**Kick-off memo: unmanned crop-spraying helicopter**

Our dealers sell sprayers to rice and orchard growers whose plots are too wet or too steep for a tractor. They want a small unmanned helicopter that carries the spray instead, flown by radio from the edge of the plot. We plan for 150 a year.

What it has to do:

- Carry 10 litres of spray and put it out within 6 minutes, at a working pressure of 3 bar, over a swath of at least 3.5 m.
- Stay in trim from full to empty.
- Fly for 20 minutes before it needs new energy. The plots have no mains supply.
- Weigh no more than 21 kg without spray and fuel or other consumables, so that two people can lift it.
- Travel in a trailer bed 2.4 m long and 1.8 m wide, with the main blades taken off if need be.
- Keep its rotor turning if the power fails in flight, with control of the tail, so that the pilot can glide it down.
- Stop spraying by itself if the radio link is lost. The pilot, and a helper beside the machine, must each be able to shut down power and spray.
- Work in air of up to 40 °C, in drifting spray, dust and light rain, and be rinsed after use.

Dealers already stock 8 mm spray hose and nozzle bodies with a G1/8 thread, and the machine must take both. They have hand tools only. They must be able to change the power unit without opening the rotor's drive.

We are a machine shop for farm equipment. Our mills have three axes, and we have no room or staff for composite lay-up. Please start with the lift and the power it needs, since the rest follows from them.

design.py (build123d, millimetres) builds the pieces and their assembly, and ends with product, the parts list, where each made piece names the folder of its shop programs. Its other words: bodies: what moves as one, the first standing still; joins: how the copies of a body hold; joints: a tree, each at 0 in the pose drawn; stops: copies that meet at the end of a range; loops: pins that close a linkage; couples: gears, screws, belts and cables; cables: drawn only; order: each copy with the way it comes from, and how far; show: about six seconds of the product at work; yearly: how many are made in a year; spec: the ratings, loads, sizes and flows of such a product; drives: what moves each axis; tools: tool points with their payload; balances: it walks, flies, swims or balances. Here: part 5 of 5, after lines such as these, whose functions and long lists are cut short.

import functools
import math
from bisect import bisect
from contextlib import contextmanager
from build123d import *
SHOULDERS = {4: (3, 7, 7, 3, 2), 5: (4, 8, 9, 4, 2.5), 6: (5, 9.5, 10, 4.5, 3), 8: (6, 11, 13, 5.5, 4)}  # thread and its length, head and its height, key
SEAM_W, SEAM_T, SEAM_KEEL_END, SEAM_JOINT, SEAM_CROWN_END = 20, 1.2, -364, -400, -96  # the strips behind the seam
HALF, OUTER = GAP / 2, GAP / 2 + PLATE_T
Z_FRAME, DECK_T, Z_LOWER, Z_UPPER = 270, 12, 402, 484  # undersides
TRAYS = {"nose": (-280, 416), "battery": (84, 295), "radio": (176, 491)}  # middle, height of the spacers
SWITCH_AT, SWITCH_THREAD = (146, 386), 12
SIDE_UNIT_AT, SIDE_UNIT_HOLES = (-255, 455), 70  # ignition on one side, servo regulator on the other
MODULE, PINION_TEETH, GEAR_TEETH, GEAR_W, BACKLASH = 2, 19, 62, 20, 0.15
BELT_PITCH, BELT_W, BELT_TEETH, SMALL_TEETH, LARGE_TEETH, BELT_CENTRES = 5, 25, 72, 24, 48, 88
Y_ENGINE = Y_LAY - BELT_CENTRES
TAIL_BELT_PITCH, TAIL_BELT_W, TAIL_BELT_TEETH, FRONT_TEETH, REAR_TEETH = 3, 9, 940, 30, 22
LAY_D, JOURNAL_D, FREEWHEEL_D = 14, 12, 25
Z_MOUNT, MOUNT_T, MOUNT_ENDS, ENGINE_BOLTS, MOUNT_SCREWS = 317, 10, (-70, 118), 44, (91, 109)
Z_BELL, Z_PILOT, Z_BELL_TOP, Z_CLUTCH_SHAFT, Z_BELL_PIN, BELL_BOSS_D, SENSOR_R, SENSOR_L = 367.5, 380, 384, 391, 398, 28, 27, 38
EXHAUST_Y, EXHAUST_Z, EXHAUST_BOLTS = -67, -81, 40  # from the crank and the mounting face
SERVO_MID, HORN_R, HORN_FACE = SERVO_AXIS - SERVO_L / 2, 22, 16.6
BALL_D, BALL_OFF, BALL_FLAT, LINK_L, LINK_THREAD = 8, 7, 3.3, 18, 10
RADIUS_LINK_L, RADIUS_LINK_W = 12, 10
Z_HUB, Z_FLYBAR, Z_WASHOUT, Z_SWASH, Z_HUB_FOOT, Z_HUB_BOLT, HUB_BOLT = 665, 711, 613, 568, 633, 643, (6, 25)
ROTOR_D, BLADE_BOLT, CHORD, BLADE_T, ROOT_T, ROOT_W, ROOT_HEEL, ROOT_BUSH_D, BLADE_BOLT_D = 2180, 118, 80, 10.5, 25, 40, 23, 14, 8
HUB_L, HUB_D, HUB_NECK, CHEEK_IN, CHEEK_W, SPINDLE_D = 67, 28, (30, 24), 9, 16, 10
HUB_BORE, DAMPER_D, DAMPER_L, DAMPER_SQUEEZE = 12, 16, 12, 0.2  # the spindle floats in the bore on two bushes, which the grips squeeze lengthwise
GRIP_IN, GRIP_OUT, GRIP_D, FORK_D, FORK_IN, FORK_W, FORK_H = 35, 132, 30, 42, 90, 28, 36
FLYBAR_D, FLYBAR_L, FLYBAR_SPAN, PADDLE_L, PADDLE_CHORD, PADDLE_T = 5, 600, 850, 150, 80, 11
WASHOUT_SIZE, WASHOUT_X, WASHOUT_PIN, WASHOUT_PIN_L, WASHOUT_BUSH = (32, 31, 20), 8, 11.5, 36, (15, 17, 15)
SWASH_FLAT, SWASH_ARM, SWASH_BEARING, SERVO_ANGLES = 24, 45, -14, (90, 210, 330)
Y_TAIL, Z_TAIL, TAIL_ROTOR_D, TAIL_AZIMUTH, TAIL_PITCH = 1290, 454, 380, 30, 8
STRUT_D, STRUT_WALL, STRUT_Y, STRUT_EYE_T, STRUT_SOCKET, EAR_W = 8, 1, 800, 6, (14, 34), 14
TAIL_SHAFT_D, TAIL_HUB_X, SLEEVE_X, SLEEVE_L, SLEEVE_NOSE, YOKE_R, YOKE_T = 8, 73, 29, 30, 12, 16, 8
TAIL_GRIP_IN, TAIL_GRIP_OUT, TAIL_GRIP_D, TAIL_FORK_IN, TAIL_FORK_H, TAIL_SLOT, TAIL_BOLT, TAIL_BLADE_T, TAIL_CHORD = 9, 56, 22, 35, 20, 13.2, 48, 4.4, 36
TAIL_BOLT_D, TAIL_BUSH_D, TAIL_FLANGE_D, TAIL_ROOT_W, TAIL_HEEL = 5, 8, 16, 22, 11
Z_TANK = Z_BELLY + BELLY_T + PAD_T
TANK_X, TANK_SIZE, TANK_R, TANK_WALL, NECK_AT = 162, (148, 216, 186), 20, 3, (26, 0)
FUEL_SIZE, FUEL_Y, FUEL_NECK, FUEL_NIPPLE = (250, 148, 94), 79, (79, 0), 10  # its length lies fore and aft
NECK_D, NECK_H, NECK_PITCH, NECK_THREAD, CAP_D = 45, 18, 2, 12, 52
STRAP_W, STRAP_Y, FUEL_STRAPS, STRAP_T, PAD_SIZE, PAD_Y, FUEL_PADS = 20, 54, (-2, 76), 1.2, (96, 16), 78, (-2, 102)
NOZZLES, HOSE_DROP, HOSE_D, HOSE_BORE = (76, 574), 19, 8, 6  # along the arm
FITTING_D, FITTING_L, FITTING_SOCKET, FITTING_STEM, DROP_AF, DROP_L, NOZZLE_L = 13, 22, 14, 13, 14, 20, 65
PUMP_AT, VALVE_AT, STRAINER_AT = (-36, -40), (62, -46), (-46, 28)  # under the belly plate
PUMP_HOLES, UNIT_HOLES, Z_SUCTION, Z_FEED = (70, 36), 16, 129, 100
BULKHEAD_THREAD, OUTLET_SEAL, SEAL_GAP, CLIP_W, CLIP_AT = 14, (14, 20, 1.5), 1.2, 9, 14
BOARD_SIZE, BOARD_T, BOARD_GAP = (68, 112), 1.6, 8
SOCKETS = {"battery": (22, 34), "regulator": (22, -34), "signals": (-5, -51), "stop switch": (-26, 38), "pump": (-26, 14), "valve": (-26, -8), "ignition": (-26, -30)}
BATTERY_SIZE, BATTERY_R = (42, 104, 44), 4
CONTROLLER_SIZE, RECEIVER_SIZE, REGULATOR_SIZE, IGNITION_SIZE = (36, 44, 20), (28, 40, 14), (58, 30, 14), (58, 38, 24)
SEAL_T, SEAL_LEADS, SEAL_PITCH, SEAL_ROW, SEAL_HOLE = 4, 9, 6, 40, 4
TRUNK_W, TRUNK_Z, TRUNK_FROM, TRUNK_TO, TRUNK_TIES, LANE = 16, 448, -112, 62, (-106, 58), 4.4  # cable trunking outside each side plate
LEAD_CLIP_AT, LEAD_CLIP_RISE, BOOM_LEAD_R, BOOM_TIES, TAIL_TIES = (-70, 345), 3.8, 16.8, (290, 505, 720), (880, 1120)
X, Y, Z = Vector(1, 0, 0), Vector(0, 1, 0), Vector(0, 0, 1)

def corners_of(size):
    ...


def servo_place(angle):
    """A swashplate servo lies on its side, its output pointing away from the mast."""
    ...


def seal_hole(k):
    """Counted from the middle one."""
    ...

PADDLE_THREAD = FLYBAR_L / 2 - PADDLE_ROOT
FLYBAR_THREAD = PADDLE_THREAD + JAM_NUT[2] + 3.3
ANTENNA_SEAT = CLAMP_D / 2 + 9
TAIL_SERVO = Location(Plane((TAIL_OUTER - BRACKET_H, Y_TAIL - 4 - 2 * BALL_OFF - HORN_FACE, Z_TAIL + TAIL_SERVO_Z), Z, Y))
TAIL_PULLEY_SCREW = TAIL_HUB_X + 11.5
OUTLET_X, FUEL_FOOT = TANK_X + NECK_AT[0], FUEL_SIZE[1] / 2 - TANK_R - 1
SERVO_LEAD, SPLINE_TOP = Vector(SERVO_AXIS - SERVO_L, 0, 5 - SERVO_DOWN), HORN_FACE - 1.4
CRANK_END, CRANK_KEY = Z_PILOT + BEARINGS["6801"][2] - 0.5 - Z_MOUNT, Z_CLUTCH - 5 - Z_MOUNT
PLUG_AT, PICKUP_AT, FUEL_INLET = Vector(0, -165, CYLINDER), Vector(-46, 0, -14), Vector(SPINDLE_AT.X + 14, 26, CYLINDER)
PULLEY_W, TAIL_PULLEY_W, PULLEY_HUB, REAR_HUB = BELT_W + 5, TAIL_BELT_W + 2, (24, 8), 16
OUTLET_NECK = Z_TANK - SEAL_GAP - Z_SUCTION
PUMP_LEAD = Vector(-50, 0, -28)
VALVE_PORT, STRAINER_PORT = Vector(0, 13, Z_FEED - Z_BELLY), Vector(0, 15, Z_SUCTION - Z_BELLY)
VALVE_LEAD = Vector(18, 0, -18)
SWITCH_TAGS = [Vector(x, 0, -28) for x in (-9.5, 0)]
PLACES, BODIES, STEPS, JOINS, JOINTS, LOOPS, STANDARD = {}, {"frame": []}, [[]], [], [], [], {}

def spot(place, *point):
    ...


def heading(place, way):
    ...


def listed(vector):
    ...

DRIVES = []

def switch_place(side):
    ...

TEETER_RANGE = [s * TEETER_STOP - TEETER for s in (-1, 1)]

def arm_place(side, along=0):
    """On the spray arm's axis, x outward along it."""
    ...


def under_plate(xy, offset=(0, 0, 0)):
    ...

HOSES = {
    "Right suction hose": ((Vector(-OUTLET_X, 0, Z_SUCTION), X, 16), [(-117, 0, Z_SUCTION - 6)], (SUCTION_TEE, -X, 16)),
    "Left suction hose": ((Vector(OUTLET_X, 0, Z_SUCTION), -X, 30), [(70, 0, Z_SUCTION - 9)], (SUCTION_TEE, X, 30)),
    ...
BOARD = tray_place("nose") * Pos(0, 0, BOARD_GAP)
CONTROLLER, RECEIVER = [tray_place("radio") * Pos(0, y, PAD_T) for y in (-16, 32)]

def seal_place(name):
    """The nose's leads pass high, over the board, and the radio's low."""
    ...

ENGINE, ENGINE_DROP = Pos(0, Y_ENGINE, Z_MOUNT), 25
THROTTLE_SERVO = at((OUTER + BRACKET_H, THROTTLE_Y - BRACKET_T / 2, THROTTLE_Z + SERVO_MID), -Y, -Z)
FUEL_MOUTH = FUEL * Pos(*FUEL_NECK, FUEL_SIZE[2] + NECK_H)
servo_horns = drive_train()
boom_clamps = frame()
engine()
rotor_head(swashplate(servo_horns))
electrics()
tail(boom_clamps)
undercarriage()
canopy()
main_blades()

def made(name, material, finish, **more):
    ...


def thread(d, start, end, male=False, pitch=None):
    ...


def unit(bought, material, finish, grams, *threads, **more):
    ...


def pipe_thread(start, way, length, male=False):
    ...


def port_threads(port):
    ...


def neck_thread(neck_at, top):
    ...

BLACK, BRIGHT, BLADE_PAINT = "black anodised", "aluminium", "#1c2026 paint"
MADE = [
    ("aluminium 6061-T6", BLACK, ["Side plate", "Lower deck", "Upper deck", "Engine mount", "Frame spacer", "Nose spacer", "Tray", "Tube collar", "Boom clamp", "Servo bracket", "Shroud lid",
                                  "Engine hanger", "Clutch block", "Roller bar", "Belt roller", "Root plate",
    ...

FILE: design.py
ENGINE_UNIT = "single-cylinder two-stroke petrol motor 80 cc, 5.5 kW at 8600 rpm, with carburettor, air filter and recoil starter"
SERVO_UNIT = "hobby servo standard 65 g, digital, metal gears, 7.4 V, 3.2 N m"
LINK_UNIT, SWASH_UNIT = "ball link M3 with stand-off ball 8 mm for M2.5", "spherical plain bearing GE17C, 17 x 30 x 14"
SWITCH_UNIT, STRAP = "sealed toggle switch M12, on-off, SPST, 25 A", "hook-and-loop strap {} wide"
CAP_THREAD = thread(NECK_D, (0, 0, -NECK_THREAD), (0, 0, 0), pitch=NECK_PITCH)
BOUGHT = {
    "Engine": unit(ENGINE_UNIT, "aluminium", "dark grey paint", 3050, *[thread(5, (x, y, 0), (x, y, -12)) for x, y in corners_of((ENGINE_BOLTS, ENGINE_BOLTS))],
                   *[thread(5, (s * EXHAUST_BOLTS / 2, EXHAUST_Y, EXHAUST_Z), (s * EXHAUST_BOLTS / 2, EXHAUST_Y, EXHAUST_Z + 12)) for s in (-1, 1)]),
    "Crankshaft": unit(ENGINE_UNIT, "steel", "steel", 130, thread(6, (0, 0, CRANK_END), (0, 0, CRANK_END - 16))),
    "Throttle spindle": unit(ENGINE_UNIT, "steel", "zinc steel", 10, thread(2.5, (HORN_R, 0, 0), (HORN_R, 0, -4))),
    "Muffler": unit("canister muffler for an 80 cc two-stroke engine", "stainless steel", "blackened steel", 380),
    "Ignition box": unit("electronic ignition (CDI) for one cylinder, 6 to 14 V, 0.8 A, with plug lead and pickup", "aluminium", "aluminium", 130),
    "Speed sensor": unit("Hall speed sensor M8 with nut, 5 V", "brass", "nickel plated", 17, thread(8, (0, 0, 0), (0, 0, SENSOR_L + Z_BELL_TOP + 1.5 - Z_LOWER), True)),
    "Clutch pulley": unit(f"timing pulley 5GT, {SMALL_TEETH} teeth, for a {BELT_W} mm belt, bore 12 with keyway", "aluminium", BRIGHT, 80,
                          thread(4, (-PULLEY_HUB[0] / 2, 0, PULLEY_W + PULLEY_HUB[1] / 2), (-JOURNAL_D / 2, 0, PULLEY_W + PULLEY_HUB[1] / 2))),
    "Freewheel pulley": unit(f"timing pulley 5GT, {LARGE_TEETH} teeth, for a {BELT_W} mm belt, with roller freewheel HFL2530, 66 N m", "aluminium", BRIGHT, 220),
    "Front pulley": unit(f"timing pulley HTD 3M, {FRONT_TEETH} teeth, for a {TAIL_BELT_W} mm belt, bore 14 with keyway", "aluminium", BRIGHT, 19),
    "Rear pulley": unit(f"timing pulley HTD 3M, {REAR_TEETH} teeth, for a {TAIL_BELT_W} mm belt, bore 8", "aluminium", BRIGHT, 13,
                        thread(4, (0, REAR_HUB / 2, TAIL_PULLEY_SCREW - TAIL_HUB_X), (0, TAIL_SHAFT_D / 2, TAIL_PULLEY_SCREW - TAIL_HUB_X))),
    "Main belt": unit(f"timing belt 5GT, {BELT_W} wide, endless, {BELT_TEETH * BELT_PITCH} long", "rubber", "black rubber", 36, flexible=True),
    "Tail belt": unit(f"timing belt HTD 3M, {TAIL_BELT_W} wide, endless, {TAIL_BELT_TEETH * TAIL_BELT_PITCH} long", "rubber", "black rubber", 62, flexible=True),
    "Servo case": unit(SERVO_UNIT, "aluminium", "black plastic", 63),
    "Servo output": unit(SERVO_UNIT, "steel", "steel", 2, thread(3, (0, 0, SPLINE_TOP), (0, 0, SPLINE_TOP - 8))),
    "Servo arm": unit("servo arm, 25-tooth spline, 22 mm, tapped M2.5", "aluminium", BRIGHT, 2, thread(2.5, (HORN_R, 0, HORN_FACE), (HORN_R, 0, HORN_FACE - 4))),
    "Link ball": unit(LINK_UNIT, "steel", "steel", 2),
    "Link eye": unit(LINK_UNIT, "PA6-GF30", "black plastic", 0.6, thread(3, (LINK_L, 0, 0), (LINK_L - LINK_THREAD, 0, 0))),
    "Swash race": unit(SWASH_UNIT, "steel", "steel", 19),
    "Swash ball": unit(SWASH_UNIT, "steel", "chrome", 22),
    **{name: unit("wrapped composite bush {} x {} x {}".format(*WASHOUT_BUSH), "steel", "bronze", 5) for name in ("Washout bush", "Swash bush")},
    "Damper": unit(f"polyurethane damper bush {SPINDLE_D} x {DAMPER_D} x {DAMPER_L}, 90 Shore A", "polyurethane rubber", "black rubber", 1.7),
    "Mixer spacer": unit("aluminium round spacer M5 x 8, plain, outside 8", "aluminium", BRIGHT, 0.6),
    **{f"Shoulder screw {d}x{length}": unit(f"shoulder screw {d} x {length}, M{m}, 12.9", "alloy steel 12.9", "blackened steel", grams, thread(m, (0, 0, -m / 2), (0, 0, -reach), True))
       for d, length, grams in ((4, RADIUS_LINK_W, 2.1), (TAIL_BOLT_D, TAIL_FORK_H, 5.6), (*HUB_BOLT, 9.3), (BLADE_BOLT_D, FORK_H - 1, 21)) for m, reach in [SHOULDERS[d][:2]]},
    **{name: unit(f"ABS strip {SEAM_W} x {SEAM_T} from the roll, cut to length", "ABS", "white plastic", grams, flexible=True) for name, grams in (("Nose strip", 14), ("Crown strip", 8))},
    "Grommet": unit("rubber grommet for a 9 mm hole, 9 x 6, 1.5 mm panel", "rubber", "black rubber", 0.45, flexible=True),
    "Grommet sleeve": unit("aluminium round spacer M4 x 4, plain, outside 6", "aluminium", BRIGHT, 0.15),
    "Tube plug": unit("tube end plug or cap, plug for tube dia. 20 x 1-2", "rubber", "black rubber", 1.5),
    "Tank strap": unit(STRAP.format(STRAP_W), "fabric", "white fabric", 12, flexible=True),
    "Fuel strap": unit(STRAP.format(STRAP_W) + ", medium", "fabric", "white fabric", 9, flexible=True),
    "Battery strap": unit(STRAP.format(STRAP_W) + ", short", "fabric", "black fabric", 4, flexible=True),
    **{name: unit("cable tie 2.5 x 100, nylon, 80 N", "pa66", "black plastic", 0.3, flexible=True) for name in ("Hose tie", "Trunk tie")},
    **{name: unit("cable tie 2.5 x 150, nylon, 80 N", "pa66", "black plastic", 0.4, flexible=True) for name in ("Boom tie", "Tail tie")},
    "Trunking": unit(f"self-adhesive mini trunking {TRUNK_W} x {TRUNK_W} with snap-on lid, cut to length", "PVC", "black plastic", 15),
    "Lead clip": unit("self-adhesive clip for a 4 mm lead, 14 x 14", "pa66", "black plastic", 0.4),
    "Tank cap": unit("vented screw cap M45 x 2 with its liner", "PP", "#1c2fa8 plastic", 12, CAP_THREAD),
    "Fuel cap": unit("expanding tank stopper for a 39 mm neck, FKM, with nipple, weighted pickup, two-way breather and self-closing filler", "rubber FKM", "black rubber", 50),

    "Tank outlet": unit("push-in bulkhead elbow M14 x 1.5, 8 mm hose", "PP", "black plastic", 9, thread(BULKHEAD_THREAD, (0, 0, -OUTLET_NECK), (0, 0, -OUTLET_NECK - 11), True, 1.5)),
    "Outlet nut": unit("bulkhead nut M14 x 1.5", "PP", "black plastic", 1, thread(BULKHEAD_THREAD, (0, 0, 0), (0, 0, 5), pitch=1.5)),
    "Outlet seal": unit("flat sealing washer {} x {} x {}, FKM".format(*OUTLET_SEAL), "rubber FKM", "black rubber", 0.4),
    "Push-in tee": unit("push-in branch tee G1/8, 8 mm hose, 10 bar", "PP", "black plastic", 12, pipe_thread((0, 0, -FITTING_STEM), -Z, 6, True)),
    "Push-in elbow": unit("push-in elbow G1/8, 8 mm hose, 10 bar", "PP", "black plastic", 9, pipe_thread((0, 0, -FITTING_STEM), -Z, 6, True)),
    "Nozzle body": unit("spray nozzle body G1/8 with anti-drip valve and 110 degree fan tip, 0.5 l/min", "acetal (POM)", "black plastic", 38, pipe_thread((0, 0, 0), -Z, 8)),
    "Pump": unit("diaphragm pump 12 V 3 A, 2 l/min at 3 bar, with bypass and 8 mm push-in ports", "PP", "black plastic", 480, *[thread(3, (x, y, 0), (x, y, -7.5)) for x, y in corners_of(PUMP_HOLES)]),
    "Valve": unit("solenoid valve G1/8, normally shut, 12 V 5 W, 8 bar, FKM", "PP", "black plastic", 110, *port_threads(VALVE_PORT)),
    "Strainer": unit("line strainer G1/8, 80 mesh, with drain cock", "PP", "black plastic", 60, *port_threads(STRAINER_PORT)),
    **{name: {"bought": f"polyurethane hose {HOSE_D} x {HOSE_BORE}, cut to length", "material": "TPU", "finish": "black rubber", "flexible": True} for name in HOSES},
    "Battery": unit("lithium pack 3S 11.1 V 5000 mAh with protection board, thermistor and XT60 plug", "plastic", "dark blue plastic", 400),
    "Servo regulator": unit("servo regulator (BEC) 7.4 V, 15 A, 25 A peak, in 9 to 25 V", "aluminium", BLACK, 55),
    "Flight controller": unit("helicopter flight controller with gyros, barometer, governor and servo rail, 6 to 8.4 V 3 W", "aluminium", BLACK, 60),
    "Receiver": unit("radio receiver 2.4 GHz, serial output, 5 V 0.5 W", "plastic", "black plastic", 18),
    "Antenna": unit("satellite antenna with compass on a stalk, M5 stud, 5 V 0.3 W", "plastic", "white plastic", 45, thread(5, (0, 0, 0), (0, 0, -7), True)),
    "Switch case": unit(SWITCH_UNIT, "thermoset plastic", "black plastic", 20, thread(SWITCH_THREAD, (0, 0, 0.5), (0, 0, 12), True, 1)),
    "Switch lever": unit(SWITCH_UNIT, "brass", "chrome", 5),
    "Switch nut": unit("panel nut M12 x 1", "brass", "nickel plated", 1.2, thread(SWITCH_THREAD, (0, 0, 0), (0, 0, 2.5), pitch=1)),
    "Board spacer": unit("aluminium round spacer M3 x 8, plain, outside 6", "aluminium", BRIGHT, 0.44),
    "Shield spacer": unit("aluminium round spacer M3 x 4, plain, outside 6", "aluminium", BRIGHT, 0.22),
}


def cable(d, finish, *points):
    """On the frame, through the points; it leaves and arrives straight."""
    points = [Vector(p) for p in points]
    ways = [(b - a).normalized() for a, b in zip(points, points[1:])]
    return {"d": d, "finish": f"{finish} rubber", "through": [["frame", listed(p), listed((a + b).normalized())] for p, a, b in zip(points, ways[:1] + ways, ways + ways[-1:])]}


def leaves(place, point, way, run=8):
    return [spot(place, Vector(point)), spot(place, Vector(point) + way * run)]


def plug(name):
    """Down into a socket of the power board."""
    return leaves(BOARD, (*SOCKETS[name], BOARD_T + 8), Z, 10)[::-1]


def channel(side, column, row):
    """A lane of the trunking, from its rear end to its front."""
    return [(side * (OUTER + TRUNK_W / 2 + column * LANE), y, TRUNK_Z + row * LANE) for y in (TRUNK_TO + 3, TRUNK_TO - 10, TRUNK_FROM + 10, TRUNK_FROM - 3)]


def sealed(name, x):
    """In through a hood's seal, at the hole that lies x to the left."""
    across = seal_hole(x / SEAL_PITCH * heading(seal_place(name), X).X)
    return [spot(seal_place(name), *across, z) for z in (-8, -2, SEAL_T + 1, SEAL_T + 5)]


def to_board(x):
    """From outside a side plate through its window, past the clutch shaft and into the nose's hood."""
    side = 1 if x > 0 else -1
    return [(side * 42, -136, 458), (side * 30, -152, 462), (side * 22 + x / 4, -176, 463), *sealed("nose", x)]


def to_controller(x):
    """Into the radio's hood and the servo rail at the controller's front."""
    return [*sealed("radio", x), *leaves(CONTROLLER, (0.6 * x, -CONTROLLER_SIZE[1] / 2, 6), -Y, 4)[::-1]]


def up_from_trunk(side, column, row, x):
    """Aft along a lane, behind the canopy's post and over the side plate's edge."""
    return [*channel(side, column, row)[::-1], (side * 52, 78, 458), (side * 51, 83, 480), (side * 46, 85, 500), (x + side * 9, 92, 508), *to_controller(x)]


def into_trunk(side, column, row):
    """From the switches, out through the side plate's lower window, and forward along a lane."""
    return [(side * 32, 104, 380), (side * 49, 92, 388), (side * 54, 84, 418), (side * 53, 77, 440), *channel(side, column, row)]


def over_plate(side, x):
    """Out of the nose's hood, and over the side plate's edge to the box outside it."""
    return [*sealed("nose", x)[::-1], (x + side * 3, -196, 474), (side * 32, -199, 496), (side * 44, -216, 506), (side * 51, -254, 502), *lid(side, -18)]


def under_radio(side, x):
    """Forward beside the boom, and up ahead of the radio's tray."""
    return [(side * 25, 226, 468), (side * 25, 200, 472), (side * 25, 114, 472), (side * 24, 92, 476), (side * 17, 83, 491), (x + side * 4, 90, 504), *to_controller(x)]


def clipped(side):
    """From ahead of the front hoop up through the clip on a side plate, and on to its window."""
    through = [(side * (OUTER + LEAD_CLIP_RISE), LEAD_CLIP_AT[0], LEAD_CLIP_AT[1] + rise) for rise in (-12, -6, 6, 14)]
    return [(side * 86, -112, 117), (side * 68, -130, 150), (side * 61, -135, 230), (side * 60, -133, 268), (side * 55, -102, 294), (side * 52, -75, 314), *through,
            (side * 48, -74, 386), (side * 49, -102, 414), (side * 49, -126, 436)]


def lid(side, y):
    """Down into the top of the regulator or the ignition box."""
    top = SIDE_UNIT_AT[1] + (REGULATOR_SIZE if side > 0 else IGNITION_SIZE)[1] / 2
    return [(side * (OUTER + 9), SIDE_UNIT_AT[0] + y, top + rise) for rise in (12, 0)]


def tag(side, k):
    return spot(switch_place(side), SWITCH_TAGS[k])


PACK_END = TRAYS["battery"][0] + BATTERY_SIZE[1] / 2
IGNITION_FOOT, SENSOR_TOP = SIDE_UNIT_AT[1] - IGNITION_SIZE[1] / 2, Z_BELL_TOP + 1.5 + SENSOR_L
swash_lead = lambda k: leaves(servo_place(SERVO_ANGLES[k]), SERVO_LEAD, -X)

# Supply
#   11.1 V, 18 A peak: battery, main switch (25 A), power board. Through its 20 A fuse the servo regulator; through the stop switch the
#     pump (3 A) and valve (0.4 A) on a 5 A fuse and the ignition (0.8 A) on a 2 A fuse, each on a transistor that the controller works
#     through the board's serial decoder.
#   7.4 V, 15 A: servo regulator, the flight controller's servo rail, and from there five servos (3 A each at stall) on leads of their own.
#   5 V, 0.3 A: from the flight controller to the receiver, the antenna and the speed sensor.
#   The stop switch, or the pilot's stop command, cuts ignition, pump and valve; the servos stay live for the glide.
#   If the radio or the serial lead is lost, or the decoder resets, pump and valve stop, the ignition stays on, and the controller hovers and lands.
CABLES = [
    cable(3.5, "red", (9, PACK_END, 338), (9, PACK_END + 8, 341), (7, 150, 360), tag(1, 0)),
    cable(3.5, "red", tag(1, 1), (6, 138, 388), (10, 118, 384), *into_trunk(1, 1, -1), *to_board(18), *plug("battery")),
    cable(3.5, "black", (0, PACK_END, 338), (0, PACK_END + 8, 346), (0, 138, 366), (10, 118, 377), *into_trunk(1, 0, -1), *to_board(12), *plug("battery")),
    cable(4, "red", *plug("regulator")[::-1], (23, -300, 463), (24, -280, 464), *over_plate(1, 24)),
    cable(4, "red", *lid(1, 20)[::-1], (52, -222, 500), (52, -180, 503), (52, -146, 494), (54, -131, 468), *up_from_trunk(1, 1, 1, 24)),
    cable(3, "black", *swash_lead(0), (-68, 24, 516), (-54, 66, 512), (-24, 88, 508), *to_controller(-12)),
    cable(3, "black", *swash_lead(1), (44, -68, 516), (72, -40, 514), (76, 20, 514), (58, 68, 516), (26, 88, 512), *to_controller(12)),
    cable(3, "black", *swash_lead(2), (36, 70, 512), (16, 86, 508), *to_controller(6)),
    cable(3, "black", *leaves(THROTTLE_SERVO, SERVO_LEAD, -X), (62, -140, 490), (54, -131, 470), *up_from_trunk(1, 0, 1, 18)),
    cable(3, "black", (0, Y_ENGINE - SENSOR_R, SENSOR_TOP), (0, Y_ENGINE - SENSOR_R, SENSOR_TOP + 10), (-8, -197, 450), (-24, -178, 458), (-31, -152, 458), (-43, -134, 455),
          *up_from_trunk(-1, 0, 1, -18)),
    cable(3, "grey", *plug("signals")[::-1], (-4, -318, 463), (-3, -290, 464), *to_board(-6)[::-1], *up_from_trunk(-1, 1, 1, -24)),
    cable(3, "black", *leaves(RECEIVER, (0, -RECEIVER_SIZE[1] / 2, 8), -Y, 6)),
    cable(3, "black", (0, STRUT_Y - 5.5, Z_TAIL + ANTENNA_SEAT + 4), (0, STRUT_Y - 16, Z_TAIL + ANTENNA_SEAT + 1), *[(0, y, Z_TAIL + BOOM_LEAD_R) for y in (750, 740, 282, 274)],
          (-16, 246, 470), *under_radio(-1, -6)),
    cable(3, "black", *leaves(TAIL_SERVO, SERVO_LEAD, -X), (4, 1212, 370), (14, 1192, 410), *[(BOOM_LEAD_R, y, Z_TAIL) for y in (1150, 1140, 860, 850)], (22, STRUT_Y, Z_TAIL),
          *[(BOOM_LEAD_R, y, Z_TAIL) for y in (750, 740, 280, 270)], *under_radio(1, 0)),
    cable(4, "black", under_plate(PUMP_AT, PUMP_LEAD), (-96, -44, 117), (-100, -70, 116), *clipped(-1), *to_board(-12), (-22, -252, 463), *plug("pump")),
    cable(4, "black", under_plate(VALVE_AT, VALVE_LEAD), (90, -48, 126), (98, -70, 118), *clipped(1), *to_board(6), (-4, -252, 464), (-20, -276, 463), *plug("valve")),
    *[cable(2.5, "red", tag(-1, k), (-5, 138, 378 + 10 * k), (-10, 118, 378 + 6 * k), *into_trunk(-1, k, -1), *to_board(-18 * k), *plug("stop switch")) for k in (0, 1)],
    cable(4, "black", *plug("ignition")[::-1], (-25, -297, 463), (-24, -278, 464), *over_plate(-1, -24)),
    cable(6, "black", (-54, -272, IGNITION_FOOT), (-54, -272, IGNITION_FOOT - 14), (-60, -312, 372), (-40, -342, 312), (-16, -351, 279), spot(ENGINE, PLUG_AT)),  # plug lead
    cable(3, "black", *leaves(ENGINE, PICKUP_AT, -X), (-64, -182, 304), (-72, -226, 310), (-72, -250, 332), (-64, -252, 380), (-54, -238, IGNITION_FOOT - 12), (-54, -238, IGNITION_FOOT)),
    cable(5, "yellow", *leaves(FUEL_MOUTH, (0, -FUEL_NIPPLE - 2, 12), Z, 4), (26, 158, 289), (46, 154, 282), (64, 138, 277), (73, 104, 277), (78, 40, 278), (79.5, -80, 277),
          *leaves(ENGINE, FUEL_INLET, Y, 10)[::-1]),  # fuel line
]

product = {
    "name": "Crop-spraying helicopter",
    "yearly": 150,
    "pieces": {
        **{k: v for material, finish, names in MADE for name in names for k, v in made(name, material, finish).items()},
        **made("Flybar", "stainless steel 304", "steel", threads=[thread(FLYBAR_D, (0, 0, s * FLYBAR_L / 2), (0, 0, s * (FLYBAR_L / 2 - FLYBAR_THREAD)), True) for s in (-1, 1)]),
        **made("Paddle insert", "aluminium 7075-T6", BRIGHT, threads=[thread(FLYBAR_D, (0, 0, 0), (0, 0, PADDLE_THREAD + 2))]),
        **made("Spray tank", "HDPE", "#ece6d8 plastic", threads=neck_thread(NECK_AT, TANK_SIZE[2])),
        **made("Fuel tank", "HDPE", "#ece6d8 plastic"),
        **made("Nozzle drop", "brass C360", "brass"),
        **BOUGHT, **STANDARD,
    },
    "bodies": BODIES, "joins": JOINS, "joints": JOINTS, "loops": LOOPS,
    "stops": [{"joint": "flybar teeter", "at": end, "between": ["Seesaw-1", "Rotor hub-1"]} for end in TEETER_RANGE],
    "couples": [
        {"follows": "layshaft", "drive": "main rotor", "ratio": -GEAR_TEETH / PINION_TEETH, "between": ["Pinion-1", "Main gear-1"]},
        {"follows": "clutch", "drive": "layshaft", "between": ["Clutch pulley-1", "Freewheel pulley-1"], "belt": "Main belt-1"},
        {"follows": "tail rotor", "drive": "layshaft", "ratio": -FRONT_TEETH / REAR_TEETH, "between": ["Rear pulley-1", "Front pulley-1"], "belt": "Tail belt-1"},
    ],
    "drives": [{"joint": "main rotor", "by": ["Engine-1", "Crankshaft-1"], "rated": 30, "peak": 38, "speed": 7800}, *DRIVES],
    "tools": [{"on": "Belly plate-1", "at": [0, 0, Z_TANK + TANK_SIZE[2] / 2], "payload_kg": 10}],
    "balances": True,
    "cables": CABLES,
    "order": STEPS[0],
    "show": [
        {"move": {"throttle servo": 30, "main rotor": 180}, "seconds": 1.2},
        {"move": {"main rotor": 540, "rear servo": -20, "right servo": -20, "left servo": -20, "tail servo": 10}, "seconds": 1.6, "steady": True},
        {"move": {"main rotor": 900, "rear servo": -12, "right servo": 10, "left servo": 4, "tail servo": -10}, "seconds": 1.6, "steady": True},
        {"move": {"main rotor": 1080, "rear servo": 0, "right servo": 0, "left servo": 0, "tail servo": 0, "throttle servo": -30}, "seconds": 1.4},
    ],
    "spec": {
        "grams": 18500,
        "volts": 11.1,
        "flows": [{"of": "water", "bar": 3, "in": [s * OUTLET_X, 0, Z_TANK], "out": listed(spot(arm_place(s, NOZZLES[1]), 0, 0, 5 - HOSE_DROP - FITTING_STEM - DROP_L - NOZZLE_L)), "bore": 3}
                  for s in (-1, 1)],
    },
}
